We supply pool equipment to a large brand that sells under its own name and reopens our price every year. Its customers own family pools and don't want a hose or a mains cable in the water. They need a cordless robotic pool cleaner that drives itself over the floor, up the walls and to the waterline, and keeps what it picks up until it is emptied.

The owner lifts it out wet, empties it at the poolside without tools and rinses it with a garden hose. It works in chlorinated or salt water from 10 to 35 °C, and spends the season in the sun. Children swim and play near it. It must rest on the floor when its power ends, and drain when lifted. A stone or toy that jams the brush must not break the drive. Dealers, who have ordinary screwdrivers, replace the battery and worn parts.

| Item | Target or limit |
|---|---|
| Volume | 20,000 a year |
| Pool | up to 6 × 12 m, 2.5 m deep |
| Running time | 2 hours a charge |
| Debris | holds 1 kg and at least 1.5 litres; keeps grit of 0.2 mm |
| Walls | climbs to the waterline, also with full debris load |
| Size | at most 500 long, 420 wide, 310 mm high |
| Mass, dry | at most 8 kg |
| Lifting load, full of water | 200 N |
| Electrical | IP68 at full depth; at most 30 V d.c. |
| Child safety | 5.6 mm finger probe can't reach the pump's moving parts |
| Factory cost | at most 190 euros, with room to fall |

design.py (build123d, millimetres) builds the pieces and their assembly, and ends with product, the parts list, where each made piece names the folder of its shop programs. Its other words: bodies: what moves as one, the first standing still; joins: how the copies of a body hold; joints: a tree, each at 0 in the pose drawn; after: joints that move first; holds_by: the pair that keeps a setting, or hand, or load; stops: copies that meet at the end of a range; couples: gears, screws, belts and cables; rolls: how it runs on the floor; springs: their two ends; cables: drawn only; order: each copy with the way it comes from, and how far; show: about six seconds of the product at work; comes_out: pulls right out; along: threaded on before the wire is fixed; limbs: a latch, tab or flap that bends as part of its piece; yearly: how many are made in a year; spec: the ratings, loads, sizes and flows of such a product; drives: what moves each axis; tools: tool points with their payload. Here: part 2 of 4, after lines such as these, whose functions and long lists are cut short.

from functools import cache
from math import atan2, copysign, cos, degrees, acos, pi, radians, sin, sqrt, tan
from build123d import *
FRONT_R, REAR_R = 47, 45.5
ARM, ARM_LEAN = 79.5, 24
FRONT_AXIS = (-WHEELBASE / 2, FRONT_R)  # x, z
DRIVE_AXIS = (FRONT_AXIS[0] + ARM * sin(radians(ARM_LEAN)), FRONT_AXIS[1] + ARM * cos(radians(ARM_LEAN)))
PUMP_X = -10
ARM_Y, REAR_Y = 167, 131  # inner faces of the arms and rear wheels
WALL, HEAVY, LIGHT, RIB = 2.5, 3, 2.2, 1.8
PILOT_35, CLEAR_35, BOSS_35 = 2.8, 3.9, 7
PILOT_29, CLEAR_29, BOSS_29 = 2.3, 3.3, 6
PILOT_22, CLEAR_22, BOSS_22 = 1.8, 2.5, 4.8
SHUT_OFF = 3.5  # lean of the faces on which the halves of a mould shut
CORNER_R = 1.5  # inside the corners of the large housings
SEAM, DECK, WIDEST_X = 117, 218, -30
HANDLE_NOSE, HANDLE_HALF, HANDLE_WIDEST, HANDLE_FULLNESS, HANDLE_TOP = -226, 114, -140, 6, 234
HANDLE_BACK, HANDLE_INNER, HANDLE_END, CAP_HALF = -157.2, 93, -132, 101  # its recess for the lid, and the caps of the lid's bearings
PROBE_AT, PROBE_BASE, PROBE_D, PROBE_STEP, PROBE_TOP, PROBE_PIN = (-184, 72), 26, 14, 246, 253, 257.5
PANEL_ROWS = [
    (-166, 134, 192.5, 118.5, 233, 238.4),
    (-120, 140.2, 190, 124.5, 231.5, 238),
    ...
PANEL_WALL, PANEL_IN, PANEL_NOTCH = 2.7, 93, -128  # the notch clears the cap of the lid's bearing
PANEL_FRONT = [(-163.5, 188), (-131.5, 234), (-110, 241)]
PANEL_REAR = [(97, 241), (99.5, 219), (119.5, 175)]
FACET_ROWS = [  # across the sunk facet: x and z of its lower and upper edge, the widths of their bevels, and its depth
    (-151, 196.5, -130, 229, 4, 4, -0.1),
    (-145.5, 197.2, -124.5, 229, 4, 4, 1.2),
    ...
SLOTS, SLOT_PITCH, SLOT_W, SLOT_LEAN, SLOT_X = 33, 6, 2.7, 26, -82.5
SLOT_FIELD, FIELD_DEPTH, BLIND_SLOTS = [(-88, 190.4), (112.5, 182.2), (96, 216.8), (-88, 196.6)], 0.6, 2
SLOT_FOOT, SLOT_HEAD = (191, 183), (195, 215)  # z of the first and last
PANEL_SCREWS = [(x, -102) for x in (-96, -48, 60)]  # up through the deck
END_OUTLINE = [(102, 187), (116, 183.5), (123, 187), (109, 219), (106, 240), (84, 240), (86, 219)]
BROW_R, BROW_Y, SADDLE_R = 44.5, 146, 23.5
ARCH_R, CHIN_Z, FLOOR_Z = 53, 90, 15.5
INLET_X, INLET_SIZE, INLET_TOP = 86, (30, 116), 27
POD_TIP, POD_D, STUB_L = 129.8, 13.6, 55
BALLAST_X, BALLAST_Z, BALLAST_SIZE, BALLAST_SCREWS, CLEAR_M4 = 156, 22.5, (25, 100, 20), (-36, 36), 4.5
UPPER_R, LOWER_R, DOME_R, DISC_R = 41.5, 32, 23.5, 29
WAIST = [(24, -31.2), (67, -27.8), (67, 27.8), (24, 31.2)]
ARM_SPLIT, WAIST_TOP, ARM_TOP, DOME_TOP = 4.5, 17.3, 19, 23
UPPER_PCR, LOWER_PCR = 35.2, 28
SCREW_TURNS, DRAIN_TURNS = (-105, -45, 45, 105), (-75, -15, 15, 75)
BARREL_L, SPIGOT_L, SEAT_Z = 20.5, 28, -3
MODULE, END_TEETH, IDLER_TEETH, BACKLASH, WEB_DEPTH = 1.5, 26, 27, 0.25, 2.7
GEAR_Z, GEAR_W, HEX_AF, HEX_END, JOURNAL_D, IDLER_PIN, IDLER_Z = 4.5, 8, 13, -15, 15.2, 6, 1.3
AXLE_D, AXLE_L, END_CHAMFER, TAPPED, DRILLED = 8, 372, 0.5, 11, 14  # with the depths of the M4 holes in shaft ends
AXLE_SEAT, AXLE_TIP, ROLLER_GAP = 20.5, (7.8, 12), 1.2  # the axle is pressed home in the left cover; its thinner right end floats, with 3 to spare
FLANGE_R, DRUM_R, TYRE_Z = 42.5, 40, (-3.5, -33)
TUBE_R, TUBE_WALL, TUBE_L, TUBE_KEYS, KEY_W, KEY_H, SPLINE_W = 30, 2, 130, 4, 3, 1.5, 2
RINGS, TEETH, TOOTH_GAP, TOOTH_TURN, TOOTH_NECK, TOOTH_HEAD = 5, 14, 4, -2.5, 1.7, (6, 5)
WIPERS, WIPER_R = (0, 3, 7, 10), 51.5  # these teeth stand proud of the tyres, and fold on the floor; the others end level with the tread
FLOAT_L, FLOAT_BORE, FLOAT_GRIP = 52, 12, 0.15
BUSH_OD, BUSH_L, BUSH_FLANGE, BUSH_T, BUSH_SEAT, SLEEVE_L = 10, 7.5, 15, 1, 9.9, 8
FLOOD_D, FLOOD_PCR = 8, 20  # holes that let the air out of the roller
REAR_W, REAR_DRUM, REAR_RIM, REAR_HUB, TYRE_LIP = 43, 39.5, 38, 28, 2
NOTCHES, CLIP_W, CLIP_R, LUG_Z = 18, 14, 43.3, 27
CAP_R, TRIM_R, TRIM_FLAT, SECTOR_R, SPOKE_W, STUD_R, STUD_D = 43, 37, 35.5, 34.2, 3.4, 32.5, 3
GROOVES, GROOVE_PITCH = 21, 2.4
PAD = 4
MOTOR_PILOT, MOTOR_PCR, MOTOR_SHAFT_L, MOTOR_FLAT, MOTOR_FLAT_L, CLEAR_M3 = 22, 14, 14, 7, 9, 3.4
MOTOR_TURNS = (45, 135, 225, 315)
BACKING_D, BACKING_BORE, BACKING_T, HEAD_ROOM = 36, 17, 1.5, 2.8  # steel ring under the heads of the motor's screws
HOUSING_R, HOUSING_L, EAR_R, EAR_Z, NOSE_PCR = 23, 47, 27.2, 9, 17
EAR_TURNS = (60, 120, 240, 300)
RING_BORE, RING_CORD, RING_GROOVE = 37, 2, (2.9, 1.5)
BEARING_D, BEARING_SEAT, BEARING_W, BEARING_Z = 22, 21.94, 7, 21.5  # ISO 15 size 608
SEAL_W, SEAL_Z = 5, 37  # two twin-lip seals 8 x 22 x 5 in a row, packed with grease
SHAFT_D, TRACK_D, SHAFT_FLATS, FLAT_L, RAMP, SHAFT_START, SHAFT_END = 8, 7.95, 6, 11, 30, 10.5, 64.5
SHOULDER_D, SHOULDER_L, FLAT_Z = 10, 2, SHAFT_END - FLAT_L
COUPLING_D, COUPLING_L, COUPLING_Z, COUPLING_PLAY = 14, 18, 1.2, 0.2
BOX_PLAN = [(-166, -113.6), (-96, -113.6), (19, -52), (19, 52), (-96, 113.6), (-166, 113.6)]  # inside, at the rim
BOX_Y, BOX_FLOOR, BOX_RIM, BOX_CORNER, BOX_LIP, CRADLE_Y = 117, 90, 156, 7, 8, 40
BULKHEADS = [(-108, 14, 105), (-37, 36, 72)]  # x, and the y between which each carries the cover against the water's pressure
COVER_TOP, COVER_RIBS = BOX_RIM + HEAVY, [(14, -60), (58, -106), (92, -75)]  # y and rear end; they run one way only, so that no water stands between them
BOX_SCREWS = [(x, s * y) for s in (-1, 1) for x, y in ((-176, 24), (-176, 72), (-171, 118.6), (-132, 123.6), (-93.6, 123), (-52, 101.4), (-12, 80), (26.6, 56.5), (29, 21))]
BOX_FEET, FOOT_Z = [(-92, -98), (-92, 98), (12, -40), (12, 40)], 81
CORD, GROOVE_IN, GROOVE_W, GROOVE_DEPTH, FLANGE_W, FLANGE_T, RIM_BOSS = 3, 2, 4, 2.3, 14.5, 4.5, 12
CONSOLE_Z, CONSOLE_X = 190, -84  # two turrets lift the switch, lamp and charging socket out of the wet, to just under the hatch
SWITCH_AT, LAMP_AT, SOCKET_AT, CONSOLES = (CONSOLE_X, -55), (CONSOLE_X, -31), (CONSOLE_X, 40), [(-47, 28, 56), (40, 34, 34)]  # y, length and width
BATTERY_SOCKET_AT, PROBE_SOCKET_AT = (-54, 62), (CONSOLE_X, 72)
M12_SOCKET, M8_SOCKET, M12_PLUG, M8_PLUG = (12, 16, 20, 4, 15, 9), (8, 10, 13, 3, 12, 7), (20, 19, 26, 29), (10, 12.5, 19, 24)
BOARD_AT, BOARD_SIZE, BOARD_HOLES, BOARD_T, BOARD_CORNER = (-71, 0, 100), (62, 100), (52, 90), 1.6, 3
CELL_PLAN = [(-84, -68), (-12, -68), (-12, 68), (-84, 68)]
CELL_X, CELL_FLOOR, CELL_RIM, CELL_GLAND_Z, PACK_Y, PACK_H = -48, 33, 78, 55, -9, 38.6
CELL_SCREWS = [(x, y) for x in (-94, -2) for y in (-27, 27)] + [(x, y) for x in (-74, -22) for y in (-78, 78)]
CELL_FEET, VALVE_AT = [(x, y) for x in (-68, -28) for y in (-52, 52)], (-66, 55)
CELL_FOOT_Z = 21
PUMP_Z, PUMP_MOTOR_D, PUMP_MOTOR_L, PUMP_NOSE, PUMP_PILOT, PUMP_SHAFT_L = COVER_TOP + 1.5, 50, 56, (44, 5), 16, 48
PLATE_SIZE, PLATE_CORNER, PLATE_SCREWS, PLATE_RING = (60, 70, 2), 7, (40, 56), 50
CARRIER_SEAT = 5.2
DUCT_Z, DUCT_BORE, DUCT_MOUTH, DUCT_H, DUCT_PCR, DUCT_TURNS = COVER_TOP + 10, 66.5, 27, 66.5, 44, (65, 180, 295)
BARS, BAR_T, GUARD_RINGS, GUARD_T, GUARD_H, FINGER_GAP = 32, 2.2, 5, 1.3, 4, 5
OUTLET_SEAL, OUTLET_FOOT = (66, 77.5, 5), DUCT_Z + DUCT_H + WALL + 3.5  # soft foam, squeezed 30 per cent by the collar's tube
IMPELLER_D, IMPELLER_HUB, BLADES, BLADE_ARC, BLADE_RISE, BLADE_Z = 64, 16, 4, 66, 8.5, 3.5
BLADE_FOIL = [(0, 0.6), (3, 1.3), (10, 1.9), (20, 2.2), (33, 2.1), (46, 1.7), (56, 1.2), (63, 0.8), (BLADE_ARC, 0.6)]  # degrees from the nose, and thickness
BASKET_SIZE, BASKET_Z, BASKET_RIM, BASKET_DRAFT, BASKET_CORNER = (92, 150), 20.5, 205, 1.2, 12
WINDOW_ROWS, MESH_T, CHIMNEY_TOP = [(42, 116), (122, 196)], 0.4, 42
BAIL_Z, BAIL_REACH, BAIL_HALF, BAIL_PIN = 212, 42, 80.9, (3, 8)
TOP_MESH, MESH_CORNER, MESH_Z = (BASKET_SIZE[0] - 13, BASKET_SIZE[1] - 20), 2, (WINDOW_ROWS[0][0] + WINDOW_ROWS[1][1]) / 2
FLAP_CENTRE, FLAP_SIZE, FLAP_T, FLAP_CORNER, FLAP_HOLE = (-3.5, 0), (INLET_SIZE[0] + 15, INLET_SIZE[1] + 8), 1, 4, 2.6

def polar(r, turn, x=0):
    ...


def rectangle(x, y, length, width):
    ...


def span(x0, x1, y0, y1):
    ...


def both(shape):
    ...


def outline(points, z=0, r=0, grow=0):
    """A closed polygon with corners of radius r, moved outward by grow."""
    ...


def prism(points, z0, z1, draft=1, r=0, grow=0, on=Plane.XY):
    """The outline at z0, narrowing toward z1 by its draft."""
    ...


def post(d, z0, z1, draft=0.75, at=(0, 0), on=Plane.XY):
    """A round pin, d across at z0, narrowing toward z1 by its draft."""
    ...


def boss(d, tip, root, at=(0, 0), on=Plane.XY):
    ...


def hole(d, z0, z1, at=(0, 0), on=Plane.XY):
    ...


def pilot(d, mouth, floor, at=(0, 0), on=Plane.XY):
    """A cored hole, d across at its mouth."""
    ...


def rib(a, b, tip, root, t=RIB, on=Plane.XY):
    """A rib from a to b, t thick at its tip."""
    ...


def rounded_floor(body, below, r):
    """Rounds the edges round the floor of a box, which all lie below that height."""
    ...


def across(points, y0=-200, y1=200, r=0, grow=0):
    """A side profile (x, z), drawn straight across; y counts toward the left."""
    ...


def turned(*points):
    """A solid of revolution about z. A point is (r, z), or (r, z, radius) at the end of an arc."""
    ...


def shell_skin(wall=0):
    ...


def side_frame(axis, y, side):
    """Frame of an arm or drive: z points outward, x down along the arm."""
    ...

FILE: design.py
def make_probe_body():
    """Teal insulator of the water probe, on its foot."""
    step, top = PROBE_STEP - HANDLE_TOP, PROBE_TOP - HANDLE_TOP
    with BuildPart() as probe:
        add(post(PROBE_BASE - 4, 0, step, 1.5))
        with PolarLocations(PROBE_BASE / 2 - 4, 6):
            add(post(8, 0, step, 1.5))
        add(post(PROBE_D, step, top, 1.5))
        add(turned((0, -1), (8.9, -1), (8.6, step - 2), (5, step - 2), (4.9, top - 2), (0, top - 2)), mode=Mode.SUBTRACT)
        add(boss(5.6, 0, top - 1))
        add(boss(3.1, -2, step - 1, (0, -8)))  # keeps it from turning
        add(hole(3, -1, top + 1), mode=Mode.SUBTRACT)
    return probe.part


# ---- Side panels

@cache
def panel_body(wall=0):
    """The left panel's solid form, open toward the lid."""
    sections = []
    for x, y0, z0, y1, z1, top in PANEL_ROWS:
        lean, fall, reach = (y0 - y1) / (z1 - z0), (top - z1) / (y1 - PANEL_IN), 4 * bool(wall)
        points = [(y0 + lean * reach - 1.06 * wall, z0 - reach), (y1 - 0.8 * wall, z1 - 0.8 * wall), (PANEL_IN - reach, top + fall * reach - 1.1 * wall), (PANEL_IN - reach, z0 - reach + 1)]
        sections.append(Wire.make_polygon([(x, -y, z) for y, z in points]))
    return Solid.make_loft(sections)


def panel_slot(k):
    """Corners (x, z) of one slot."""
    foot, head = (a + (b - a) * k / (SLOTS - 1) for a, b in (SLOT_FOOT, SLOT_HEAD))
    x, back = SLOT_X + k * SLOT_PITCH, (head - foot) * tan(radians(SLOT_LEAN))
    return [(x - SLOT_W / 2, foot), (x + SLOT_W / 2, foot), (x - back + SLOT_W / 2, head), (x - back - SLOT_W / 2, head)]


def on_panel(x, z, depth):
    """The point so deep under the left panel's face."""
    return panel_body().find_intersection_points(Axis((x, -200, z), (0, 1, 0)))[0][0] + Vector(0, depth, 0)


def facet():
    """The sunk field in the panel's front half, bevelled all round and fading out behind."""
    sections = []
    for x0, z0, x1, z1, lower, upper, depth in FACET_ROWS:
        lean = (x1 - x0) / (z1 - z0)
        low, high = on_panel(x0, z0, -0.2), on_panel(x1, z1, -0.2)
        floor = [on_panel(x0 + lower * lean, z0 + lower, depth), on_panel(x1 - upper * lean, z1 - upper, depth)]
        sections.append(Wire.make_polygon([low, *floor, high, high - Vector(0, 3, 0), low - Vector(0, 3, 0)]))
    return Solid.make_loft(sections[:2], ruled=True).fuse(Solid.make_loft(sections[1:]))


def panel_ends(front=0, rear=0):
    """The panel's side view with draft; front and rear move its ends back."""
    corners = [(x + front, z) for x, z in PANEL_FRONT] + [(x + rear, z) for x, z in PANEL_REAR] + [(PANEL_FRONT[0][0] + front, PANEL_REAR[-1][1] - 6 * bool(rear))]
    return prism(corners, PANEL_IN - 5, 145, 0.6, on=Plane.XZ)


@cache
def make_left_panel():
    with BuildPart() as panel:
        add(panel_body())
        add(panel_ends(), mode=Mode.INTERSECT)
        add(panel_body(PANEL_WALL).intersect(panel_ends(HEAVY, 6)).solids(), mode=Mode.SUBTRACT)
        add(prism(span(170, 250, -200, PANEL_NOTCH), -85, -CAP_HALF - 1, 0.6, on=Plane.ZX), mode=Mode.SUBTRACT)
        add(facet(), mode=Mode.SUBTRACT)
        add(across(SLOT_FIELD, 105, 150).cut(panel_body(FIELD_DEPTH)), mode=Mode.SUBTRACT)
        slots = [prism(panel_slot(k), 142, 112, 0.5, grow=0.1, on=Plane.XZ) for k in range(SLOTS)]
        add(slots[:-BLIND_SLOTS] + [slot.cut(panel_body(PANEL_WALL / 2)) for slot in slots[-BLIND_SLOTS:]], mode=Mode.SUBTRACT)
        add(shell_skin(-0.2), mode=Mode.SUBTRACT)
        add([boss(BOSS_29, DECK, 240, at).intersect(panel_body(PANEL_WALL / 1.6)).solid() for at in PANEL_SCREWS])
        add([pilot(PILOT_29, DECK, DECK + 13, at) for at in PANEL_SCREWS], mode=Mode.SUBTRACT)
    return panel.part


def make_right_panel():
    with BuildPart() as panel:
        add(mirror(make_left_panel(), Plane.XZ, mode=Mode.PRIVATE))
    return panel.part


def end_hollow(wall):
    return prism([(x - wall, z) for x, z in END_OUTLINE[2:5]] + [(75, 240), (75, 175), (120, 175)], 85, 140, 0.75, on=Plane.XZ)


def end_relief(rise):
    """The end's foot lifts off the deck toward the lid."""
    y, slope = -CAP_HALF, tan(radians(SHUT_OFF))
    return prism([(y - 4, DECK + rise - 4 * slope), (y + 15, DECK + rise + 15 * slope), (y + 15, DECK - 20), (y + 4, DECK - 20)], 50, 160, 0, on=Plane.YZ)


@cache
def make_left_panel_end():
    """Its tongue is welded under the panel's rear edge."""
    inset = PANEL_WALL + 0.05
    with BuildPart() as end:
        add(panel_body(inset))
        add(prism(END_OUTLINE, PANEL_IN, 140, 0.75, on=Plane.XZ), mode=Mode.INTERSECT)
        add(end_hollow(WALL).intersect(panel_body(inset + 2)).solids(), mode=Mode.SUBTRACT)
        add([shell_skin(-0.2), end_relief(0.3)], mode=Mode.SUBTRACT)
    return end.part


def make_right_panel_end():
    with BuildPart() as end:
        add(mirror(make_left_panel_end(), Plane.XZ, mode=Mode.PRIVATE))
    return end.part


# ---- Arms and gears

def arm_holes(turns):
    return [polar(UPPER_PCR, 180 + t) for t in turns] + [polar(LOWER_PCR, t, ARM) for t in turns]


def arm_plan(inset, z0, z1, draft):
    """The waisted outline of an arm, z0 to z1."""
    return post(2 * (UPPER_R - inset), z0, z1, draft).fuse(post(2 * (LOWER_R - inset), z0, z1, draft, (ARM, 0)), prism(WAIST, z0, z1, draft, grow=-inset)).solid()


@cache
def cover_body(wall=0):
    """Two round bosses and the waist between them; with a wall, the room inside."""
    low, w = ARM_SPLIT - bool(wall), wall
    upper = turned((0, low), (UPPER_R - w, low), (UPPER_R - 0.2 - w, 10.5), (DISC_R + 3, ARM_TOP - w, w - 9.5), (0, ARM_TOP - w))
    lower = turned((0, low), (LOWER_R - w, low), (LOWER_R - 0.2 - w, 13.3), (LOWER_R - 4.7, WAIST_TOP + 0.5 - w, w - 4.6), (DOME_R + 1.5 - w, WAIST_TOP + 0.5 - w),
                   (DOME_R - w, 20.5 - w / 2), (DOME_R - 3.5 - w / 2, DOME_TOP - w, w / 2 - 4), (0, DOME_TOP - w))
    levels = ((low, -w), (WAIST_TOP - 1.2 - w, -0.3 - w), (WAIST_TOP - w, -1.5 - w))
    waist = Solid.make_loft([outline(WAIST, z, 0, grow) for z, grow in levels], ruled=True)
    return upper.fuse(Pos(ARM, 0) * lower, waist).solid()


def make_arm_cover():
    with BuildPart() as cover:
        add(cover_body())
        add(cover_body(LIGHT), mode=Mode.SUBTRACT)
        inside = [boss(BOSS_22 + 0.4, ARM_SPLIT, ARM_TOP, at) for at in arm_holes(SCREW_TURNS)]
        inside += [boss(AXLE_D + 4.4, GEAR_Z + 6.3, DOME_TOP, (ARM, 0)), boss(IDLER_PIN + 4, GEAR_Z + GEAR_W + 0.3, ARM_TOP, (ARM / 2, 0))]
        add(Compound(inside).intersect(cover_body(LIGHT / 2)).solids())
        add(post(2 * DISC_R + 1.2, 14, ARM_TOP + 1, -1), mode=Mode.SUBTRACT)
        add([post(AXLE_D + 1, GEAR_Z + 6, GEAR_Z + 8, 15, (ARM, 0)), hole(AXLE_D - 0.05, GEAR_Z + 6, AXLE_SEAT, (ARM, 0)), hole(IDLER_PIN - 0.05, 5, 15.4, (ARM / 2, 0))], mode=Mode.SUBTRACT)
        add([pilot(PILOT_22, ARM_SPLIT, DOME_TOP, at) for at in arm_holes(SCREW_TURNS)], mode=Mode.SUBTRACT)
        add([hole(PILOT_22, 0, DOME_TOP, at) for at in arm_holes(DRAIN_TURNS)], mode=Mode.SUBTRACT)
        with Locations((ARM, 0, DOME_TOP + 11.2)), PolarLocations(16, 6):
            Sphere(12, rotation=(90, 0, 0), mode=Mode.SUBTRACT)
    return cover.part


def make_arm_case():
    clear = FRONT_R + 2
    with BuildPart() as case:
        add(arm_plan(0, ARM_SPLIT, 0, 1))
        add(post(2 * UPPER_R - 0.2, 0, -BARREL_L, 1).cut(post(2 * clear, 0, -BARREL_L, -1, (ARM, 0))))
        add(post(2 * (UPPER_R - LIGHT) - 0.8, -BARREL_L, 0, 0.75).cut(post(2 * (clear + LIGHT) + 0.6, -BARREL_L, 0, -0.75, (ARM, 0))), mode=Mode.SUBTRACT)
        add(post(2 * SADDLE_R + 0.3, 0, -SPIGOT_L, 0.7))  # sits in the tub's saddle
        add(post(42.4, -SPIGOT_L, SEAT_Z, 0.7), mode=Mode.SUBTRACT)
        add([rib(polar(22.6, t), polar(40, t), -BARREL_L + 3, 0.5, 1.4) for t in (105, 180, 255)])
        add(arm_plan(LIGHT, ARM_SPLIT, WALL, 1), mode=Mode.SUBTRACT)
        add(post(41.4, WALL, SEAT_Z + WALL, 1), mode=Mode.SUBTRACT)
        add([boss(BOSS_22 + 2, ARM_SPLIT, 2, at) for at in arm_holes(SCREW_TURNS)])
        add([boss(IDLER_PIN + 5, GEAR_Z - 0.3, 2, (ARM / 2, 0)), boss(JOURNAL_D + 5, GEAR_Z - 1.2, 2, (ARM, 0))])
        add([post(4.7, 0, LIGHT, 1, at) for at in arm_holes(SCREW_TURNS)] + [hole(CLEAR_22, 1, 6, at) for at in arm_holes(SCREW_TURNS)], mode=Mode.SUBTRACT)
        add([hole(CLEAR_35, -5, 1, polar(NOSE_PCR, t)) for t in (45, 135, 225, 315)], mode=Mode.SUBTRACT)
        add([hole(12, -5, 1), hole(JOURNAL_D + 0.6, -1, 6, (ARM, 0)), hole(IDLER_PIN - 0.05, IDLER_Z, 6, (ARM / 2, 0))], mode=Mode.SUBTRACT)
    return case.part


def gear_teeth(teeth, turn=0):
    """Involute teeth of 20 degrees, one of them pointing along turn."""
    pitch = MODULE * teeth / 2
    base, root, tip = pitch * cos(radians(20)), pitch - 1.25 * MODULE, pitch + MODULE
    roll = lambda r: tan(acos(base / r)) - acos(base / r)
    half = lambda r: degrees((pi * MODULE / 2 - BACKLASH / 2) / (2 * pitch) + roll(pitch) - roll(r))
    radii, edges, step = [base + (tip - base) * k / 4 for k in range(5)], [], 360 / teeth
    for a in (turn + k * step for k in range(teeth)):
        rise, fall = ([polar(r, a + way * half(r)) for r in radii] for way in (-1, 1))
        foot = half(base) + 0.6
        edges += [Edge.make_line(polar(root, a - foot), rise[0]), Edge.make_spline(rise), Edge.make_line(rise[-1], fall[-1]), Edge.make_spline(fall[::-1]),
                  Edge.make_line(fall[0], polar(root, a + foot)), Edge.make_line(polar(root, a + foot), polar(root, a + step - foot))]
    return Solid.extrude(Face(Wire(edges)), (0, 0, GEAR_W)).moved(Pos(0, 0, GEAR_Z))


def gear_webs(hub):
    """The two hollows that leave a web between hub and rim."""
    return [turned((hub, z), (15.2, z), (15, z + way * WEB_DEPTH), (hub + 0.2, z + way * WEB_DEPTH)) for z, way in ((GEAR_Z, 1), (GEAR_Z + GEAR_W, -1))]


def flat_bore(z0, z1):
    """Takes the output shaft's end with its two flats."""
    return pilot(SHAFT_D + 0.25, z0, z1).intersect(prism(rectangle(0, 0, SHAFT_FLATS + 0.3, 12), z0, z1, 0.6)).solid()


def make_drive_gear():
    with BuildPart() as gear:
        add(gear_teeth(END_TEETH))
        add(gear_webs(6.8), mode=Mode.SUBTRACT)
        add([post(13.4, GEAR_Z + 4, z, 1) for z in (SEAT_Z + FLAT_Z - HOUSING_L, SEAT_Z + SHAFT_END - HOUSING_L - 0.2)])
        add(flat_bore(SEAT_Z + FLAT_Z - HOUSING_L, SEAT_Z + SHAFT_END - HOUSING_L), mode=Mode.SUBTRACT)
    return gear.part


def make_idler_gear():
    with BuildPart() as gear:
        add(gear_teeth(IDLER_TEETH))
        add(gear_webs(5.6), mode=Mode.SUBTRACT)
        add(hole(IDLER_PIN + 0.25, 0, 20), mode=Mode.SUBTRACT)
    return gear.part


def hexagon(across_flats):
    return [polar(across_flats / sqrt(3), 60 * k) for k in range(6)]


def make_wheel_gear():
    with BuildPart() as gear:
        add(gear_teeth(END_TEETH, 180 / END_TEETH))
        add(gear_webs(6.4), mode=Mode.SUBTRACT)
        add(post(JOURNAL_D, GEAR_Z + GEAR_W, GEAR_Z + 6, 1), mode=Mode.SUBTRACT)
        add([post(JOURNAL_D + 0.1, GEAR_Z + 3, -0.3, 0.6), prism(hexagon(HEX_AF), -0.3, HEX_END, 0.6)])
        add(pilot(AXLE_D + 0.8, HEX_END, GEAR_Z + 7), mode=Mode.SUBTRACT)
    return gear.part


def make_hub_disc():
    seat = SEAT_Z + SHAFT_END - HOUSING_L
    with BuildPart() as disc:
        add(turned((2.2, seat), (8.4, seat), (8.6, ARM_TOP - 2), (DISC_R, ARM_TOP - 2), (DISC_R - 0.05, ARM_TOP - 0.3), (DISC_R - 0.4, ARM_TOP),
                   (6.9, ARM_TOP), (6.6, seat + 1.8), (2.2, seat + 1.8)))
    return disc.part


# ---- Front wheels and brush roller

def keys(r0, r1, width, z0, z1, count=TUBE_KEYS, draft=0):
    return [Rot(0, 0, 360 * k / count) * prism(span(r0, r1, -width / 2, width / 2), z0, z1, draft) for k in range(count)]


def flood_holes(z0, z1):
    return [hole(FLOOD_D, z0, z1, polar(FLOOD_PCR, t)) for t in range(0, 360, 90)]


def bush_seat(mouth, way, end, length=BUSH_L - BUSH_T):
    """The seat of a bush with its lead-in, and clearance for the axle from there to end."""
    r, floor = BUSH_SEAT / 2, mouth + way * (length + 0.2)
    return turned((0, mouth), (r + 0.2, mouth), (r, mouth + way * 3), (r, floor), (r - 0.4, floor), (r - 0.55, end), (0, end))


def make_front_wheel():
    face, back = TYRE_Z
    bore, seat = TUBE_R - TUBE_WALL, HEX_END - 12
    with BuildPart() as wheel:
        add(turned((0, -0.4), (11, -0.4), (11.5, -1), (FLANGE_R - 0.8, -1), (FLANGE_R, -1.8), (FLANGE_R - 0.05, face), (DRUM_R + 0.2, face), (DRUM_R - 0.2, back),
                   (DRUM_R - 2.1, back), (DRUM_R - 2.5, face), (bore + 0.3, face), (bore - 0.3, back - 13), (bore - 2.1, back - 13), (bore - 2.6, face),
                   (9.8, face), (9.6, HEX_END - 2), (7.6, HEX_END - 3), (7.4, seat), (0, seat)))
        add([rib(polar(9, t), polar(bore - 1, t), HEX_END, -2, 1.4) for t in range(45, 360, 90)])
        add([rib(polar(bore - 1, t), polar(DRUM_R - 1, t), back, -2, 1.4) for t in range(45, 360, 90)])
        add(keys(DRUM_R - 1, DRUM_R + 1.2, 3, face + 0.5, back + 1, 6, 0.6))
        add(keys(bore - 4, bore + 1, SPLINE_W + 0.8, back - 14, back + 0.5, draft=0.6), mode=Mode.SUBTRACT)
        add([prism(hexagon(HEX_AF + 0.25), 0, HEX_END - 0.5, 0.6), bush_seat(HEX_END - 0.5, -1, seat, SLEEVE_L), *flood_holes(0, face - 0.5)], mode=Mode.SUBTRACT)
    return wheel.part


def make_front_tyre():
    face, back = TYRE_Z
    with BuildPart() as tyre:
        add(turned((DRUM_R - 0.2, face), (FRONT_R - 2, face), (FRONT_R, face - 2, 2), (FRONT_R, back + 2), (FRONT_R - 2, back, 2), (DRUM_R - 0.2, back)))
        add(keys(DRUM_R - 1, DRUM_R + 1.3, 3.2, face + 1, back - 1, 6), mode=Mode.SUBTRACT)
    return tyre.part


def make_roller_tube():
    """Keys outside drive the brush rings; splines inside engage the wheel and the end cap."""
    bore, middle = TUBE_R - TUBE_WALL + 0.3, -TUBE_L / 2
    with BuildPart() as tube:
        with BuildSketch():
            Circle(TUBE_R)
            with PolarLocations(TUBE_R, TUBE_KEYS):
                Rectangle(2 * KEY_H, KEY_W)
        extrude(amount=-TUBE_L)
        for end in (0, -TUBE_L):
            add(post(2 * bore, end, middle, 1), mode=Mode.SUBTRACT)
            add(keys(bore - 1.7, bore + 0.5, SPLINE_W, end, middle, draft=-0.7))
    return tube.part


def make_brush_ring():
    """One row of blunt teeth, 50 Shore A, on thin necks that fold under 0.15 N; each ring is turned a quarter on the one before, which staggers them."""
    width, (length, thickness) = TUBE_L / RINGS, TOOTH_HEAD
    with BuildPart() as ring:
        add(post(2 * TUBE_R + 5.8, 0, -width, 0.5))
        for k in range(TEETH):
            tip = WIPER_R if k in WIPERS else FRONT_R - 0.1
            neck = prism(span(TUBE_R + 1, tip - 2, -TOOTH_NECK / 2, TOOTH_NECK / 2), 0, TOOTH_GAP - width, 0.5)
            head = prism(span(tip - length, tip, -thickness / 2, thickness / 2), 0, TOOTH_GAP - width, 0.5, 1.5)
            with Locations(Rot(0, 0, TOOTH_TURN + 360 * k / TEETH)):
                add([neck, head])
        add([hole(2 * TUBE_R + 0.1, 1, -width - 1)] + keys(TUBE_R - 1, TUBE_R + KEY_H + 0.1, KEY_W + 0.2, 1, -width - 1), mode=Mode.SUBTRACT)
    return ring.part


def make_float():
    """Closed-cell foam, wedged into the taper of a roller tube and clear of the axle; z = 0 in the tube's middle."""
    waist = TUBE_R - TUBE_WALL + 0.3 - TUBE_L / 2 * tan(radians(1))
    with BuildPart() as core:
        add(post(2 * (waist + FLOAT_GRIP), 0, -FLOAT_L, -1))
        add([post(FLOAT_BORE, -FLOAT_L, 0, -1), *keys(waist - 1, waist + 3, SPLINE_W + 1, -FLOAT_L, 0, draft=-1)], mode=Mode.SUBTRACT)
    return core.part


def make_roller_end():
    """Closes the tube at the middle of the robot; z = 0 on the tube's end."""
    bore, out = TUBE_R - TUBE_WALL, TUBE_L - TYRE_Z[1] - ARM_Y + ROLLER_GAP
    with BuildPart() as end:
        add(turned((0, out), (TUBE_R + 3, out), (TUBE_R + 2.9, 0), (bore - 0.05, 0), (bore - 0.25, 12), (bore - 2.1, 12), (bore - 2.3, 0),
                   (7.6, 0), (7.4, 8), (0, 8)))
        add([rib(polar(7, t), polar(bore - 1, t), 7, -1, 1.4) for t in range(45, 360, 90)])
        add(keys(bore - 4, bore + 1, SPLINE_W + 0.8, 13, 0, draft=0.6) + [bush_seat(out, 1, 8), *flood_holes(out, 0.5)], mode=Mode.SUBTRACT)
    return end.part


def make_front_axle():
    """From its knurled left end."""
    tip, length = AXLE_TIP
    with BuildPart() as axle:
        add([hole(AXLE_D, 0, AXLE_L - length), hole(tip, AXLE_L - length, AXLE_L)])
        ends = axle.edges().filter_by(GeomType.CIRCLE).sort_by(Axis.Z)
        chamfer([ends[0], ends[-1]], END_CHAMFER)
    return axle.part


# ---- Rear wheels

def make_rear_hub():
    with BuildPart() as hub:
        add(turned((0, 0), (7.4, 0), (7.7, LUG_Z - 8), (REAR_DRUM - 2.5, LUG_Z - 8), (REAR_DRUM - 2.25, 0), (REAR_DRUM - 0.2, 0), (REAR_DRUM + 0.15, LUG_Z + 1),
                   (REAR_DRUM, REAR_RIM - TYRE_LIP), (REAR_DRUM - 0.8, REAR_RIM - TYRE_LIP), (REAR_DRUM - 0.85, REAR_RIM), (REAR_DRUM - 2.1, REAR_RIM),
                   (REAR_DRUM - 2.4, LUG_Z - 5.5), (7.7, LUG_Z - 5.5), (7.5, REAR_HUB), (0, REAR_HUB)))
        add([bush_seat(0, 1, REAR_HUB / 2), bush_seat(REAR_HUB, -1, REAR_HUB / 2)], mode=Mode.SUBTRACT)
        add([rib(polar(7, t), polar(REAR_DRUM - 1.5, t), 3, LUG_Z - 7, 1.4) for t in range(30, 360, 60)])
        with PolarLocations(0, 3):
            add(across([(REAR_DRUM - 1, LUG_Z), (CLIP_R - 0.3, LUG_Z), (CLIP_R - 0.3, LUG_Z + 1.2), (REAR_DRUM - 1, LUG_Z + 5)], -5, 5))  # catches of the cap's clips
    return hub.part


def clip_notches():
    return keys(REAR_DRUM - 2, REAR_R + 2, CLIP_W + 2, REAR_RIM + 1, LUG_Z - 4, 3, SHUT_OFF)


def make_rear_tyre():
    with BuildPart() as tyre:
        add(turned((REAR_DRUM - 0.2, 0), (REAR_R - 3.5, 0), (REAR_R - 0.6, 4, -6), (REAR_R, REAR_RIM / 2), (REAR_R - 0.8, REAR_RIM - 3), (CAP_R, REAR_RIM, -4),
                   (REAR_DRUM - 0.85, REAR_RIM), (REAR_DRUM - 0.8, REAR_RIM - TYRE_LIP), (REAR_DRUM - 0.2, REAR_RIM - TYRE_LIP)))  # its lip lies between hub and cap
        with PolarLocations(0, NOTCHES):
            add([prism(span(REAR_R - 2, REAR_R + 3, -3.5, 3.5), z0, z1, 3) for z0, z1 in ((REAR_RIM + 1, 25), (-1, 12))], mode=Mode.SUBTRACT)
        add(clip_notches(), mode=Mode.SUBTRACT)
    return tyre.part


def sector(grow):
    """The rounded field between two spokes, about +x."""
    with BuildSketch() as field:
        Circle(SECTOR_R)
        apex = SPOKE_W / 2 / sin(radians(60))
        Polygon((apex, 0), polar(80, -60, apex), polar(80, 60, apex), align=None, mode=Mode.INTERSECT)
        fillet(field.vertices().filter_by(lambda v: abs(v.Y) > 1 or v.X < 10), 5.5)
        if grow:
            offset(amount=grow)
    return field.sketch.face()


def ribbed_field(floor):
    grooves = [prism(rectangle(20, (k - GROOVES // 2) * GROOVE_PITCH, 50, 1.3), REAR_W + 0.1, REAR_W - 0.6, 15) for k in range(GROOVES)]
    inner, field = (Pos(0, 0, floor) * Solid.extrude(sector(grow), (0, 0, height)) for grow, height in ((-1.2, 4), (0, REAR_W - floor)))
    return field.cut(*Compound(grooves).intersect(inner).solids()).solid()


def clip_windows():
    """Over each barb; the side along the clip is nearly upright, the other three lean."""
    top, barb = REAR_W + 1, LUG_Z - 0.1
    leaning, upright = keys(CLIP_R - 2.5, CLIP_R + 3, 9.5, top, barb, 3, SHUT_OFF), keys(CLIP_R - 5, CLIP_R + 0.35, CLIP_W, top, barb, 3, 0.5)
    return [a.intersect(b).solid() for a, b in zip(leaning, upright)]


def make_rear_cap():
    floor = REAR_W - 2.2
    with BuildPart() as cap:
        add(turned((0, REAR_RIM + 0.8), (REAR_DRUM - 2.5, REAR_RIM + 0.8), (REAR_DRUM - 2.3, REAR_RIM), (CAP_R, REAR_RIM), (CAP_R - 0.1, REAR_W - 3), (CAP_R - 3, REAR_W - 0.6, -3),
                   (TRIM_R + 0.35, REAR_W - 0.6), (TRIM_R + 0.2, floor), (0, floor)))
        arm = [(TRIM_FLAT + 0.25, REAR_W), (REAR_R - 2.2, REAR_W), (REAR_R - 0.5, REAR_W - 2), (REAR_R - 0.3, REAR_RIM), (REAR_R - 0.55, LUG_Z - 3), (CLIP_R + 0.2, LUG_Z - 3), (CLIP_R, REAR_RIM), (CAP_R - 2, REAR_RIM), (TRIM_R + 0.3, floor - 0.5), (TRIM_FLAT + 0.2, floor - 0.5)]
        with PolarLocations(0, 3):
            add(across(arm, -CLIP_W / 2, CLIP_W / 2).intersect(prism(span(30, 50, -CLIP_W / 2, CLIP_W / 2), REAR_W, LUG_Z - 4, 0.75)).solid())
            add(across([(CLIP_R + 0.5, LUG_Z - 0.1), (CLIP_R - 1, LUG_Z - 0.1), (CLIP_R - 1, LUG_Z - 0.7), (CLIP_R + 0.5, LUG_Z - 3)], -3.5, 3.5))
        add(clip_windows() + [hole(STUD_D + 0.1, REAR_RIM, REAR_W, polar(STUD_R, t)) for t in (0, 120, 240)], mode=Mode.SUBTRACT)
        with PolarLocations(0, 3, 60):
            add(ribbed_field(floor))
    return cap.part


def make_rear_trim():
    floor = REAR_W - 2.2
    with BuildPart() as trim:
        add(post(2 * TRIM_R, floor, REAR_W - 0.3, 2))
        with PolarLocations(0, 3, 60):
            add(Solid.extrude(sector(0.15), (0, 0, REAR_W + 1)), mode=Mode.SUBTRACT)
        add(keys(TRIM_FLAT, TRIM_R + 1, CLIP_W + 0.3, REAR_W, floor - 1, 3, 1), mode=Mode.SUBTRACT)  # the cap's clips reach into its rim
        with PolarLocations(STUD_R, 3):
            add(post(STUD_D, floor, REAR_RIM + 0.8, 1))  # studs that locate it for welding
    return trim.part


def tapped_end(z):
    """An M4 hole in the end of a shaft, with the drill's point."""
    return turned((0, z), (2, z), (2, z - TAPPED), (1.65, z - TAPPED), (1.65, z - DRILLED + 1), (0, z - DRILLED))


def make_stub_axle():
    with BuildPart() as stub:
        add(hole(AXLE_D, 0, STUB_L))
        chamfer(stub.edges().filter_by(GeomType.CIRCLE), END_CHAMFER)
        add(tapped_end(STUB_L), mode=Mode.SUBTRACT)
    return stub.part


# ---- Sealed shaft unit

def ring_groove(bore, z=0):
    """Section of an O-ring's groove in a face at z that looks down, from its inner edge to its outer."""
    r, (width, depth) = (bore + RING_CORD) / 2, RING_GROOVE
    return [(r - width / 2, z), (r - width / 2 + 0.1, z + depth), (r + width / 2 - 0.1, z + depth), (r + width / 2, z)]

def make_bearing_housing():
    """The motor's backing ring is the inner wall of its O-ring's groove."""
    seat, top, lip = BEARING_SEAT / 2, EAR_Z + HEAVY, BEARING_Z + 2 * BEARING_W
    heads, room = BACKING_T + HEAD_ROOM, BACKING_D / 2 + 0.1
    floor = heads + 2.3
    with BuildPart() as housing:
        add(turned((seat + 0.8, heads), (room - 0.1, heads), (room, RING_GROOVE[1]), *ring_groove(RING_BORE)[2:], (HOUSING_R - 0.2, 0), (HOUSING_R, top),
                   (HOUSING_R - 2.3, top), (HOUSING_R - 2.5, floor), (seat + 3.4, floor), (seat + 2.8, HOUSING_L), (seat + 0.5, HOUSING_L), (seat + 0.05, HOUSING_L - 0.8), (seat - 0.05, SEAL_Z),
                   (seat - 1.5, SEAL_Z), (seat - 1.5, lip), (seat, lip), (seat, BEARING_Z), (seat + 0.3, BEARING_Z - 0.8), (seat + 0.5, heads + 0.4)))
        with PolarLocations(0, 4, 45):
            add([post(BOSS_35 + 0.8, floor - 1, HOUSING_L, 0.6, (NOSE_PCR, 0)), rib((seat + 2, 0), (NOSE_PCR, 0), BEARING_Z, floor - 1, 6.8), rib((seat + 2, 0), (NOSE_PCR, 0), HOUSING_L, floor - 1, 2.4)])
            add([pilot(PILOT_35, HOUSING_L, BEARING_Z + 0.5, (NOSE_PCR, 0)), prism(span(seat - 1, NOSE_PCR, -1.8, 1.8), 0, BEARING_Z - 2, 0.7)], mode=Mode.SUBTRACT)
        with Locations(*[Rot(0, 0, t) for t in EAR_TURNS]):
            add(prism(span(HOUSING_R - 2, EAR_R + 4.2, -4.2, 4.2), top, EAR_Z, 1, 1.5))
            add(hole(CLEAR_35, EAR_Z, top, (EAR_R, 0)), mode=Mode.SUBTRACT)
    return housing.part


def end_flats(end):
    """Two flats on a shaft's end; they run out on ramps, over which the lips of the seals slide."""
    flat, foot = SHAFT_FLATS / 2, end - FLAT_L
    side = across([(flat, end + 1), (flat, foot), (flat + 2, foot - 2 / tan(radians(RAMP))), (flat + 2, end + 1)], -5, 5)
    return [side, side.mirror(Plane.YZ)]


def motor_flat(z0, z1, play=0):
    return prism(span(MOTOR_FLAT - SHAFT_D / 2 + play / 2, 6, -5, 5), z0, z1, 0)


def make_output_shaft():
    """The bearings slip over the hard-chromed seal track, and are a press fit only on their own seat."""
    r, track, collar, seat_end = SHAFT_D / 2, TRACK_D / 2, BEARING_Z - SHOULDER_L, BEARING_Z + 2 * BEARING_W
    with BuildPart() as shaft:
        add(turned((0, SHAFT_START), (r - END_CHAMFER, SHAFT_START), (r, SHAFT_START + END_CHAMFER), (r, collar), (SHOULDER_D / 2, collar), (SHOULDER_D / 2, BEARING_Z), (r, BEARING_Z),
                   (r, seat_end), (track, seat_end + 0.5), (track, SHAFT_END - 0.8), (r - 0.5, SHAFT_END), (0, SHAFT_END)))
        add([tapped_end(SHAFT_END), *end_flats(SHAFT_END), motor_flat(SHAFT_START - 1, collar)], mode=Mode.SUBTRACT)
    return shaft.part


def coupling_bore(z0, z1):
    return hole(SHAFT_D + COUPLING_PLAY, z0, z1).cut(motor_flat(z0, z1, COUPLING_PLAY))


def make_coupling():
    """It floats on the flats of both shafts, and passes torque but no side load."""
    with BuildPart() as coupling:
        add(hole(COUPLING_D, 0, COUPLING_L))
        add(coupling_bore(0, COUPLING_L), mode=Mode.SUBTRACT)
    return coupling.part


def make_backing_ring():
    """It spreads the pull of a gear motor's screws over the box's wall."""
    with BuildPart() as ring:
        with BuildSketch():
            Circle(BACKING_D / 2)
            Circle(BACKING_BORE / 2, mode=Mode.SUBTRACT)
            with Locations(*motor_screws()):
                Circle(CLEAR_M3 / 2, mode=Mode.SUBTRACT)
        extrude(amount=BACKING_T)
    return ring.part


def unit_bosses():
    """Four blind bosses on the box's outer face, between which a bearing housing is centred."""
    return [post(8.5, -1.6, EAR_Z, 0.75, polar(EAR_R, t)).cut(pilot(PILOT_35, EAR_Z, -1.6, polar(EAR_R, t))) for t in EAR_TURNS]


def motor_screws():
    return [polar(MOTOR_PCR, t) for t in MOTOR_TURNS]


def motor_holes():
    """Pilot bore and four M3 holes of a gear motor's flange."""
    return [hole(MOTOR_PILOT + 0.1, 1, -PAD - 3)] + [hole(CLEAR_M3, 1, -PAD - 3, at) for at in motor_screws()]


# ---- Motor box and battery box

def groove_middle(plan_points, z):
    return outline(plan_points, z, BOX_CORNER, GROOVE_IN + GROOVE_W / 2)


def rim_with_groove(plan_points, rim, screws, lugs=()):
    """Flange and cord groove of a sealed box, and its screw bosses, each tied to the wall by a web."""
    wall, bosses, foot = outline(plan_points, 0, BOX_CORNER, HEAVY / 2), list(lugs), rim - RIM_BOSS
    for at in screws:
        if not any(lug.is_inside((*at, rim - FLANGE_T)) for lug in lugs):
            near = wall.closest_points(Vertex(*at, 0))[0]
            bosses += [boss(BOSS_35, foot, rim - 1, at), rib(at, (near.X, near.Y), foot + 0.3, rim - 1, LIGHT)]
    flange = prism(plan_points, rim, rim - FLANGE_T, 1, BOX_CORNER, FLANGE_W).fuse(*bosses)
    groove = prism(plan_points, rim, rim - GROOVE_DEPTH, 1, BOX_CORNER, GROOVE_IN + GROOVE_W).cut(prism(plan_points, rim, rim - GROOVE_DEPTH, -1, BOX_CORNER, GROOVE_IN))
    return flange.cut(groove, *[pilot(PILOT_35, rim, foot + 1.3, at) for at in screws]).solid()


def drive_lugs():
    """Over each drive a shallow lug takes the place of a boss."""
    x = round(DRIVE_AXIS[0])
    return both(prism(span(x - 3.7, x + 3.7, BOX_RIM - FLANGE_T - 2.8, BOX_RIM - 3), BOX_Y - 2, BOX_Y + 10, 1, on=Plane.XZ))


def lid_plate(plan_points, rim, screws, depth):
    """Flat cover of a sealed box. Its lip locates it, and is the beam that keeps its edge down between the screws."""
    plate = prism(plan_points, rim, rim + HEAVY, 1, BOX_CORNER, FLANGE_W)
    lip = prism(plan_points, rim, rim - depth, 2, BOX_CORNER, -0.3).cut(prism(plan_points, rim, rim - depth, -1, BOX_CORNER, -2.5))
    return plate.fuse(lip).cut(*[hole(CLEAR_35, rim, rim + HEAVY, at) for at in screws]).solid()


def cord_gasket(plan_points):
    path = groove_middle(plan_points, 0)
    with BuildPart() as gasket:
        with BuildSketch(Plane(path @ 0, z_dir=path % 0)):
            Circle(CORD / 2)
        sweep(path=path)
    return gasket.part


@cache
def box_body(wall):
    """The motor box below its flange; its floor rises in front, over the roller arch."""
    (x, z), lean = FRONT_AXIS, radians(ARM_LEAN)
    up = Vector(sin(lean), 0, cos(lean))
    body = prism(BOX_PLAN, BOX_RIM + bool(wall) / 2, BOX_FLOOR + wall, 0.6, BOX_CORNER, HEAVY - wall)
    return rounded_floor(body.split(Plane(Vector(x, 0, z) + up * (ARCH_R + HEAVY + 0.5 + wall), z_dir=up)).solid(), SEAM, CORNER_R + HEAVY - wall)


def cell_body(wall):
    """The battery box below its flange."""
    return rounded_floor(prism(CELL_PLAN, CELL_RIM + bool(wall), CELL_FLOOR + wall, 0.6, BOX_CORNER, HEAVY - wall), CELL_RIM, CORNER_R + HEAVY - wall)


def board_holes():
    return [(BOARD_AT[0] + x, BOARD_AT[1] + y) for x, y in rectangle(0, 0, *BOARD_HOLES)]


def make_motor_box():
    frames, floor = [side_frame(DRIVE_AXIS, BOX_Y, s) for s in (-1, 1)], BOX_FLOOR + HEAVY
    with BuildPart() as box:
        add(box_body(0))
        add(rim_with_groove(BOX_PLAN, BOX_RIM, BOX_SCREWS, drive_lugs()))
        add([frame * hole(2 * HOUSING_R - 0.4, 0, -2) for frame in frames])
        add(box_body(HEAVY), mode=Mode.SUBTRACT)
        screws = [frames[0].from_local_coords(at) for at in motor_screws()]
        seats = [land for p in screws for land in both(across([(p.X - 2.9, BOX_FLOOR), (p.X + 2.9, BOX_FLOOR), (p.X + 2.5, p.Z + 3), (p.X - 2.5, p.Z + 3)], BOX_Y - PAD, BOX_Y - 2))]
        ribs = [rib((x, s * y), (x, s * 116), BOX_RIM - BOX_LIP - 0.5, BOX_FLOOR, 1.4) for x, y, _ in BULKHEADS for s in (-1, 1)]
        ribs += both(rib((DRIVE_AXIS[0] - 16, CRADLE_Y), (DRIVE_AXIS[0] + 16, CRADLE_Y), DRIVE_AXIS[1] - 11, BOX_FLOOR).cut(hole(36, -60, 60, DRIVE_AXIS, Plane.XZ)))  # cradles of the motors' tails
        ribs += [rib((-110, y), (22, y), floor + 4, BOX_FLOOR) for y in (-62, -30, 30, 62)] + [rib((-37, -100), (-37, 100), floor + 4, BOX_FLOOR)]
        add([s for shape in seats + ribs for s in shape.intersect(box_body(HEAVY / 2)).solids()])
        add([rib((x, s * (y0 + 0.2)), (x, s * y1), BOX_RIM, BOX_RIM - BOX_LIP - 1, 1.2) for x, y0, y1 in BULKHEADS for s in (-1, 1)])
        add([boss(BOSS_29, BOARD_AT[2], floor - 1, at) for at in board_holes()] + [boss(BOSS_35, FOOT_Z, BOX_FLOOR + 1, at) for at in BOX_FEET])
        add([pilot(PILOT_29, BOARD_AT[2], floor - 1.5, at) for at in board_holes()] + [pilot(PILOT_35, FOOT_Z, BOX_FLOOR + 1.6, at) for at in BOX_FEET], mode=Mode.SUBTRACT)
        add([frame * b for frame in frames for b in unit_bosses()])
        add([frame * h for frame in frames for h in motor_holes()], mode=Mode.SUBTRACT)
    return box.part


def consoles(wall=0):
    """The cover's two turrets; with a wall, the room in them."""
    return [prism(rectangle(CONSOLE_X, *plan_sizes), CONSOLE_Z - wall, COVER_TOP - 1 - HEAVY * bool(wall), -1.5, 6, -wall) for plan_sizes in CONSOLES]


def plate_screws():
    return rectangle(0, 0, *PLATE_SCREWS)


def make_motor_cover():
    pump, land = Plane((PUMP_X, 0, 0)), (PLATE_RING + RING_CORD + RING_GROOVE[0]) / 2 + 2
    feet = [polar(DUCT_PCR, t) for t in DUCT_TURNS]
    with BuildPart() as cover:
        add(lid_plate(BOX_PLAN, BOX_RIM, BOX_SCREWS, BOX_LIP))
        add(consoles())
        add(consoles(HEAVY), mode=Mode.SUBTRACT)
        add([rib((BOX_PLAN[0][0] - 5, s * y), (x, s * y), COVER_TOP + 8, COVER_TOP - 1) for y, x in COVER_RIBS for s in (-1, 1)])
        # seat of the pump's plate, with its O-ring's groove and blind bosses, and the feet of the duct
        add(post(2 * land, COVER_TOP - 1, PUMP_Z, 2, on=pump))
        add([post(BOSS_35 + 0.4, BOX_RIM + 1, z, 0.75, at, pump) for at in plate_screws() for z in (PUMP_Z, PUMP_Z - 11)] + [boss(BOSS_35 + 0.4, DUCT_Z, COVER_TOP - 1, at, pump) for at in feet])
        add([pilot(PILOT_35, PUMP_Z, PUMP_Z - 9, at, pump) for at in plate_screws()] + [pilot(PILOT_35, DUCT_Z, DUCT_Z - 11, at, pump) for at in feet], mode=Mode.SUBTRACT)
        add([Pos(PUMP_X, 0, PUMP_Z) * Rot(180, 0, 0) * turned(*ring_groove(PLATE_RING)), post(PUMP_NOSE[0] + 0.8, BOX_RIM - 1, PUMP_Z + 1, -1, on=pump)], mode=Mode.SUBTRACT)
        add([hole(d + 0.2, CONSOLE_Z - HEAVY, CONSOLE_Z, at) for d, at in ((12, SWITCH_AT), (8, LAMP_AT), (M12_SOCKET[1], SOCKET_AT))], mode=Mode.SUBTRACT)
        add([hole(d + 0.2, BOX_RIM, COVER_TOP, at) for d, at in ((M12_SOCKET[1], BATTERY_SOCKET_AT), (M8_SOCKET[1], PROBE_SOCKET_AT))], mode=Mode.SUBTRACT)
    return cover.part


def make_motor_gasket():
    return cord_gasket(BOX_PLAN)


def battery_gland_frame():
    lean = tan(radians(0.6))
    return Plane((CELL_X, CELL_PLAN[2][1] + HEAVY - (CELL_RIM - CELL_GLAND_Z) * lean, CELL_GLAND_Z), x_dir=(1, 0, 0), z_dir=(0, 1, -lean))


def make_battery_box():
    floor = CELL_FLOOR + HEAVY
    with BuildPart() as box:
        add(cell_body(0))
        add(rim_with_groove(CELL_PLAN, CELL_RIM, CELL_SCREWS))
        add(cell_body(HEAVY), mode=Mode.SUBTRACT)
        add([rib((x0, PACK_Y + 58), (x1, PACK_Y + 58), floor + 24, floor - 1, 1.4) for x0, x1 in ((-85, -70), (-26, -11))])
        add([boss(BOSS_35, CELL_FOOT_Z, CELL_FLOOR + 1, at) for at in CELL_FEET])
        add([pilot(PILOT_35, CELL_FOOT_Z, CELL_FLOOR + 0.5, at) for at in CELL_FEET] + [battery_gland_frame() * hole(12.2, 1, -6)], mode=Mode.SUBTRACT)
    return box.part


def make_battery_cover():
    with BuildPart() as cover:
        add(lid_plate(CELL_PLAN, CELL_RIM, CELL_SCREWS, 3))
        add([rib((CELL_X, -66), (CELL_X, 66), CELL_RIM + HEAVY + 4, CELL_RIM + 1)])
        add(hole(12.2, CELL_RIM, CELL_RIM + HEAVY, VALVE_AT), mode=Mode.SUBTRACT)
    return cover.part


def make_battery_gasket():
    return cord_gasket(CELL_PLAN)


def make_ballast():
    """Low in the tail, against the floats in the nose; about the middle of its underside."""
    with BuildPart() as bar:
        Box(*BALLAST_SIZE, align=(Align.CENTER, Align.CENTER, Align.MIN))
        with Locations(*[Location((0, y, 0), (180, 0, 0)) for y in BALLAST_SCREWS]):
            add(tapped_end(0), mode=Mode.SUBTRACT)
    return bar.part


def make_control_board():
    with BuildPart() as board:
        with BuildSketch():
            RectangleRounded(*BOARD_SIZE, BOARD_CORNER)
            with GridLocations(*BOARD_HOLES, 2, 2):
                Circle(1.6, mode=Mode.SUBTRACT)
        extrude(amount=BOARD_T)
    return board.part


# ---- Pump

def make_pump_plate():
    with BuildPart() as plate:
        with BuildSketch():
            RectangleRounded(*PLATE_SIZE[:2], PLATE_CORNER)
            Circle(PUMP_PILOT / 2 + 0.05, mode=Mode.SUBTRACT)
            with Locations(*motor_screws()):
                Circle(CLEAR_M3 / 2, mode=Mode.SUBTRACT)
            with Locations(*plate_screws()):
                Circle(CLEAR_35 / 2, mode=Mode.SUBTRACT)
        extrude(amount=PLATE_SIZE[2])
    return plate.part


def make_seal_carrier():
    """It is centred on the pump motor's pilot, covers the motor's screws, and holds the two seals."""
    seat, pilot_r, top, groove = BEARING_SEAT / 2, PUMP_PILOT / 2 + 0.05, CARRIER_SEAT + 2 * SEAL_W + 0.8, ring_groove(RING_BORE)
    with BuildPart() as carrier:
        add(turned((pilot_r, 0.5), (pilot_r + 0.4, 0), (pilot_r + 2.3, 0), (pilot_r + 2.4, HEAD_ROOM), (MOTOR_PCR + 2.9, HEAD_ROOM), (MOTOR_PCR + 3, 0), *groove, (HOUSING_R - 0.2, 0), (HOUSING_R - 0.3, 3.8),
                   (groove[1][0] + 1.5, CARRIER_SEAT), (seat + 2.7, CARRIER_SEAT), (seat + 2.5, top), (seat + 0.5, top), (seat + 0.05, top - 0.8), (seat - 0.06, CARRIER_SEAT), (pilot_r, CARRIER_SEAT)))
        for x, y in plate_screws():
            reach = Vector(x, y).length
            with Locations(Rot(0, 0, degrees(atan2(y, x)))):
                add([prism(span(HOUSING_R - 1.5, reach + 4.2, -4.5, 4.5), 0, HEAVY, 1, 2), rib((seat + 1.5, 0), (groove[3][0] + 1, 0), 10, 3.2, LIGHT), rib((groove[3][0], 0), (reach - 4, 0), 8, 2, 2)])
                add(hole(CLEAR_35, 0, HEAVY, (reach, 0)), mode=Mode.SUBTRACT)
    return carrier.part


def duct_room():
    """The inside of the foot ring, the bell mouth and the bore, and of the cage, with a flat behind each bar."""
    r = DUCT_BORE / 2
    cage = prism([polar(r + 4.65, 360 * (k + 0.5) / BARS) for k in range(BARS)], 0, DUCT_MOUTH, SHUT_OFF)
    return cage.fuse(turned((0, -1), (r + 4.9, -1), (r + 4.8, HEAVY), (r + 2.1, HEAVY), (r + 2.1, DUCT_MOUTH), (r + 0.1, DUCT_MOUTH + 2, 2.02), (r - 0.25, DUCT_H + 1), (0, DUCT_H + 1)))


def make_pump_duct():
    """Water enters all round, between the bars of the cage under the bore and under the skirt of its foot."""
    r, skirt = DUCT_BORE / 2, DUCT_Z - COVER_TOP - FINGER_GAP
    with BuildPart() as duct:
        add([post(2 * r + 5.4, DUCT_MOUTH, DUCT_H), post(2 * r + 16, 0, HEAVY, 1)])
        add(post(2 * r + 16, 0, -skirt, 1).cut(post(2 * r + 12, 0, -skirt, -1)))  # keeps fingers out from below
        with PolarLocations(0, BARS):
            add(rib((r + 1.5, 0), (r + 6.4, 0), DUCT_MOUTH + 6, HEAVY - 1, BAR_T))
        with Locations(*[Rot(0, 0, t) for t in DUCT_TURNS]):
            add(prism(span(r + 4, DUCT_PCR + 4.2, -5, 5), 0, HEAVY, 1, 2))
            add(hole(CLEAR_35, 0, HEAVY, (DUCT_PCR, 0)), mode=Mode.SUBTRACT)
            add(prism(span(r + 5, DUCT_PCR, -4.5, 4.5), -skirt - 1, 0), mode=Mode.SUBTRACT)  # the cover's boss fills this notch in the skirt
        add(duct_room(), mode=Mode.SUBTRACT)
    return duct.part


def make_impeller_guard():
    """Welded on the duct's end; its flange carries the outlet's seal."""
    r, out, low = DUCT_BORE / 2 - 0.25, OUTLET_SEAL[1] / 2, WALL - GUARD_H
    radii = [r - k * (FINGER_GAP + GUARD_T) for k in range(1, GUARD_RINGS + 1)]
    with BuildPart() as guard:
        add(turned((r, 0), (r + 2.55, 0), (r + 2.6, -2.5), (r + 3, -3), (out - 1, -3), (out - 0.9, 0), (out, 0), (out, WALL), (r, WALL)))
        add([turned((a + 0.1, low), (a + GUARD_T - 0.1, low), (a + GUARD_T, WALL), (a, WALL)) for a in radii])
        add([rib(polar(radii[-1] + 0.6, t), polar(r + 1, t), 0.2, WALL, GUARD_T) for t in range(0, 360, 60)])
    return guard.part


def make_outlet_seal():
    bore, outside, height = OUTLET_SEAL
    with BuildPart() as seal:
        with BuildSketch():
            Circle(outside / 2)
            Circle(bore / 2, mode=Mode.SUBTRACT)
        extrude(amount=height)
    return seal.part


def blade_middle(turn):
    return BLADE_Z + 1 + BLADE_RISE * turn / BLADE_ARC


def helicoid(r0, r1):
    """A blade with a rounded nose and a thin tail, about a left-hand screw surface."""
    corners = ((r0, -1), (r1, -1), (r1, 1), (r0, 1))
    return Solid.make_loft([Wire.make_polygon([(*polar(r, -turn), blade_middle(turn) + side * thickness / 2) for r, side in corners]) for turn, thickness in BLADE_FOIL])


def make_impeller():
    """Turning anticlockwise, seen from above, it lifts 5 litres a second at 0.04 bar and, with its seals, takes 0.13 N m."""
    r, low, seat, top = IMPELLER_HUB / 2, 0, FLAT_L, FLAT_L + 6
    with BuildPart() as impeller:
        with PolarLocations(0, BLADES):
            add(helicoid(r - 1.5, IMPELLER_D / 2))
        add(turned((0, low), (6, low), (r, low + 2.5), (r - 0.2, top), (5.2, top), (5, seat + 2), (0, seat + 2)))
        add([flat_bore(low, seat), hole(4.4, seat - 1, seat + 3)], mode=Mode.SUBTRACT)
    return impeller.part


# ---- Filter basket, about the inlet's centre

def basket_body(wall):
    return prism(rectangle(0, 0, *BASKET_SIZE), BASKET_RIM + bool(wall), BASKET_Z + wall, BASKET_DRAFT, BASKET_CORNER, -wall)


def basket_walls():
    """For each wall: the frame of its inner face (z inward, y up from the floor), its flat width and its columns of windows."""
    lean, walls = radians(BASKET_DRAFT), []
    for turn, reach, width, columns in ((0, *BASKET_SIZE, 3), (90, *BASKET_SIZE[::-1], 2), (180, *BASKET_SIZE, 3), (270, *BASKET_SIZE[::-1], 2)):
        frame = Plane((reach / 2 - LIGHT - (BASKET_RIM + 1) * tan(lean), 0, 0), x_dir=(0, -1, 0), z_dir=(-cos(lean), 0, sin(lean)))
        walls.append((Plane(Rot(0, 0, turn) * frame.location), width - 2 * BASKET_CORNER - 2, columns))
    return walls


def basket_windows(frame, width, columns):
    pitch = (width - 4) / columns
    return [prism(rectangle((k - (columns - 1) / 2) * pitch, (z0 + z1) / 2, pitch - 5, z1 - z0), -MESH_T / 2, -6, -2, on=frame) for k in range(columns) for z0, z1 in WINDOW_ROWS]


def mesh_panels():
    """The four panels of woven mesh as they lie in the basket's mould, flush with its inside."""
    return [frame.location * Pos(0, MESH_Z, -MESH_T) * mesh_panel(*mesh_size(k % 2)) for k, (frame, _, _) in enumerate(basket_walls())]


def bail_holes(d, y0, y1):
    return both(hole(d, y0, y1, (0, BAIL_Z), Plane.XZ))


def flap_pegs():
    return [(-INLET_SIZE[0] / 2 - 6, y) for y in (-40, 0, 40)]


def flap_peg(at):
    return boss(FLAP_HOLE + 0.2, CHIMNEY_TOP + 4, BASKET_Z + 1, at)


def make_basket():
    length, width = BASKET_SIZE
    mouth, meshes = rectangle(0, 0, *INLET_SIZE), mesh_panels()
    with BuildPart() as basket:
        add(basket_body(0))
        add(basket_body(LIGHT), mode=Mode.SUBTRACT)
        add(prism(mouth, BASKET_Z + 1, CHIMNEY_TOP, 1, 4, 2 * LIGHT + 0.6))  # chimney over the tub's inlet collar
        add([rib((x, y), (x + 2, y), CHIMNEY_TOP, BASKET_Z + 1, 3.2) for x, y in flap_pegs()])
        add([flap_peg(at) for at in flap_pegs()])
        add([prism(mouth, BASKET_Z - 1, CHIMNEY_TOP - LIGHT, 1, 4, LIGHT + 0.6), prism(mouth, CHIMNEY_TOP - 3, CHIMNEY_TOP + 1, 1, 4)], mode=Mode.SUBTRACT)
        add(both(rib((-6, 1.1 - width / 2), (6, 1.1 - width / 2), BAIL_Z + 4.5, BASKET_RIM - 0.1, 1.9)))  # ears of the bail
        add(bail_holes(BAIL_PIN[0] + 0.5, width / 2 - 4, width / 2 + 2) + [w for wall in basket_walls() for w in basket_windows(*wall)], mode=Mode.SUBTRACT)
        add(meshes, mode=Mode.SUBTRACT)
    return basket.part


def top_windows():
    return [rectangle(x, y, 34, 38) for x in (-19.5, 19.5) for y in (-43, 0, 43)]


def make_basket_top():
    edge, mesh = rectangle(0, 0, *BASKET_SIZE), Pos(0, 0, BASKET_RIM) * make_top_mesh()
    with BuildPart() as top:
        add(prism(edge, BASKET_RIM, BASKET_RIM + LIGHT, 2, BASKET_CORNER))
        add(prism(edge, BASKET_RIM, BASKET_RIM - 5, 3, BASKET_CORNER, -LIGHT - 0.3).cut(prism(edge, BASKET_RIM, BASKET_RIM - 5, -1, BASKET_CORNER, -LIGHT - 2.3)))
        add([prism(window, BASKET_RIM - 1, BASKET_RIM + 3, -2, 3) for window in top_windows()] + [mesh], mode=Mode.SUBTRACT)
        add(both(prism(rectangle(0, -BASKET_SIZE[1] / 2, 13.5, 2 * LIGHT + 0.5), BASKET_RIM, BASKET_RIM + 3, -2)), mode=Mode.SUBTRACT)
    return top.part


def make_bail():
    """It swings outside the basket's ears, so that the top lifts out under it; about its pivot."""
    half, t = BASKET_SIZE[1] / 2 + 4.3, BAIL_Z - BASKET_RIM - LIGHT
    with BuildPart() as bail:
        for z in (-t, t):
            add(prism(span(-BAIL_REACH, 20, -half, half), 0, z, 1, 12).cut(prism(span(4 - BAIL_REACH, 30, 4 - half, half - 4), 0, z, -1, 8)))
        add(across(span(-60, 0, -10, 10)).fuse(hole(2 * t - 0.4, -100, 100, on=Plane.XZ)), mode=Mode.INTERSECT)
        add(prism([(2 - BAIL_REACH, 10 - half), (12 - BAIL_REACH, 2 - half), (12 - BAIL_REACH, half - 2), (2 - BAIL_REACH, half - 10)], -LIGHT / 2, LIGHT / 2, 0))  # stiffens the grip
        add(both(hole(7.4, half - 1, BAIL_HALF, on=Plane.XZ)))
        add(hole(BAIL_PIN[0] - 0.1, -100, 100, on=Plane.XZ), mode=Mode.SUBTRACT)
    return bail.part


def mesh_size(wall):
    return (basket_walls()[wall][1], WINDOW_ROWS[1][1] - WINDOW_ROWS[0][0] + 6)


def mesh_panel(width, height):
    with BuildPart() as mesh:
        with BuildSketch():
            RectangleRounded(width, height, MESH_CORNER)
        extrude(amount=MESH_T)
    return mesh.part


def make_long_mesh():
    return mesh_panel(*mesh_size(0))
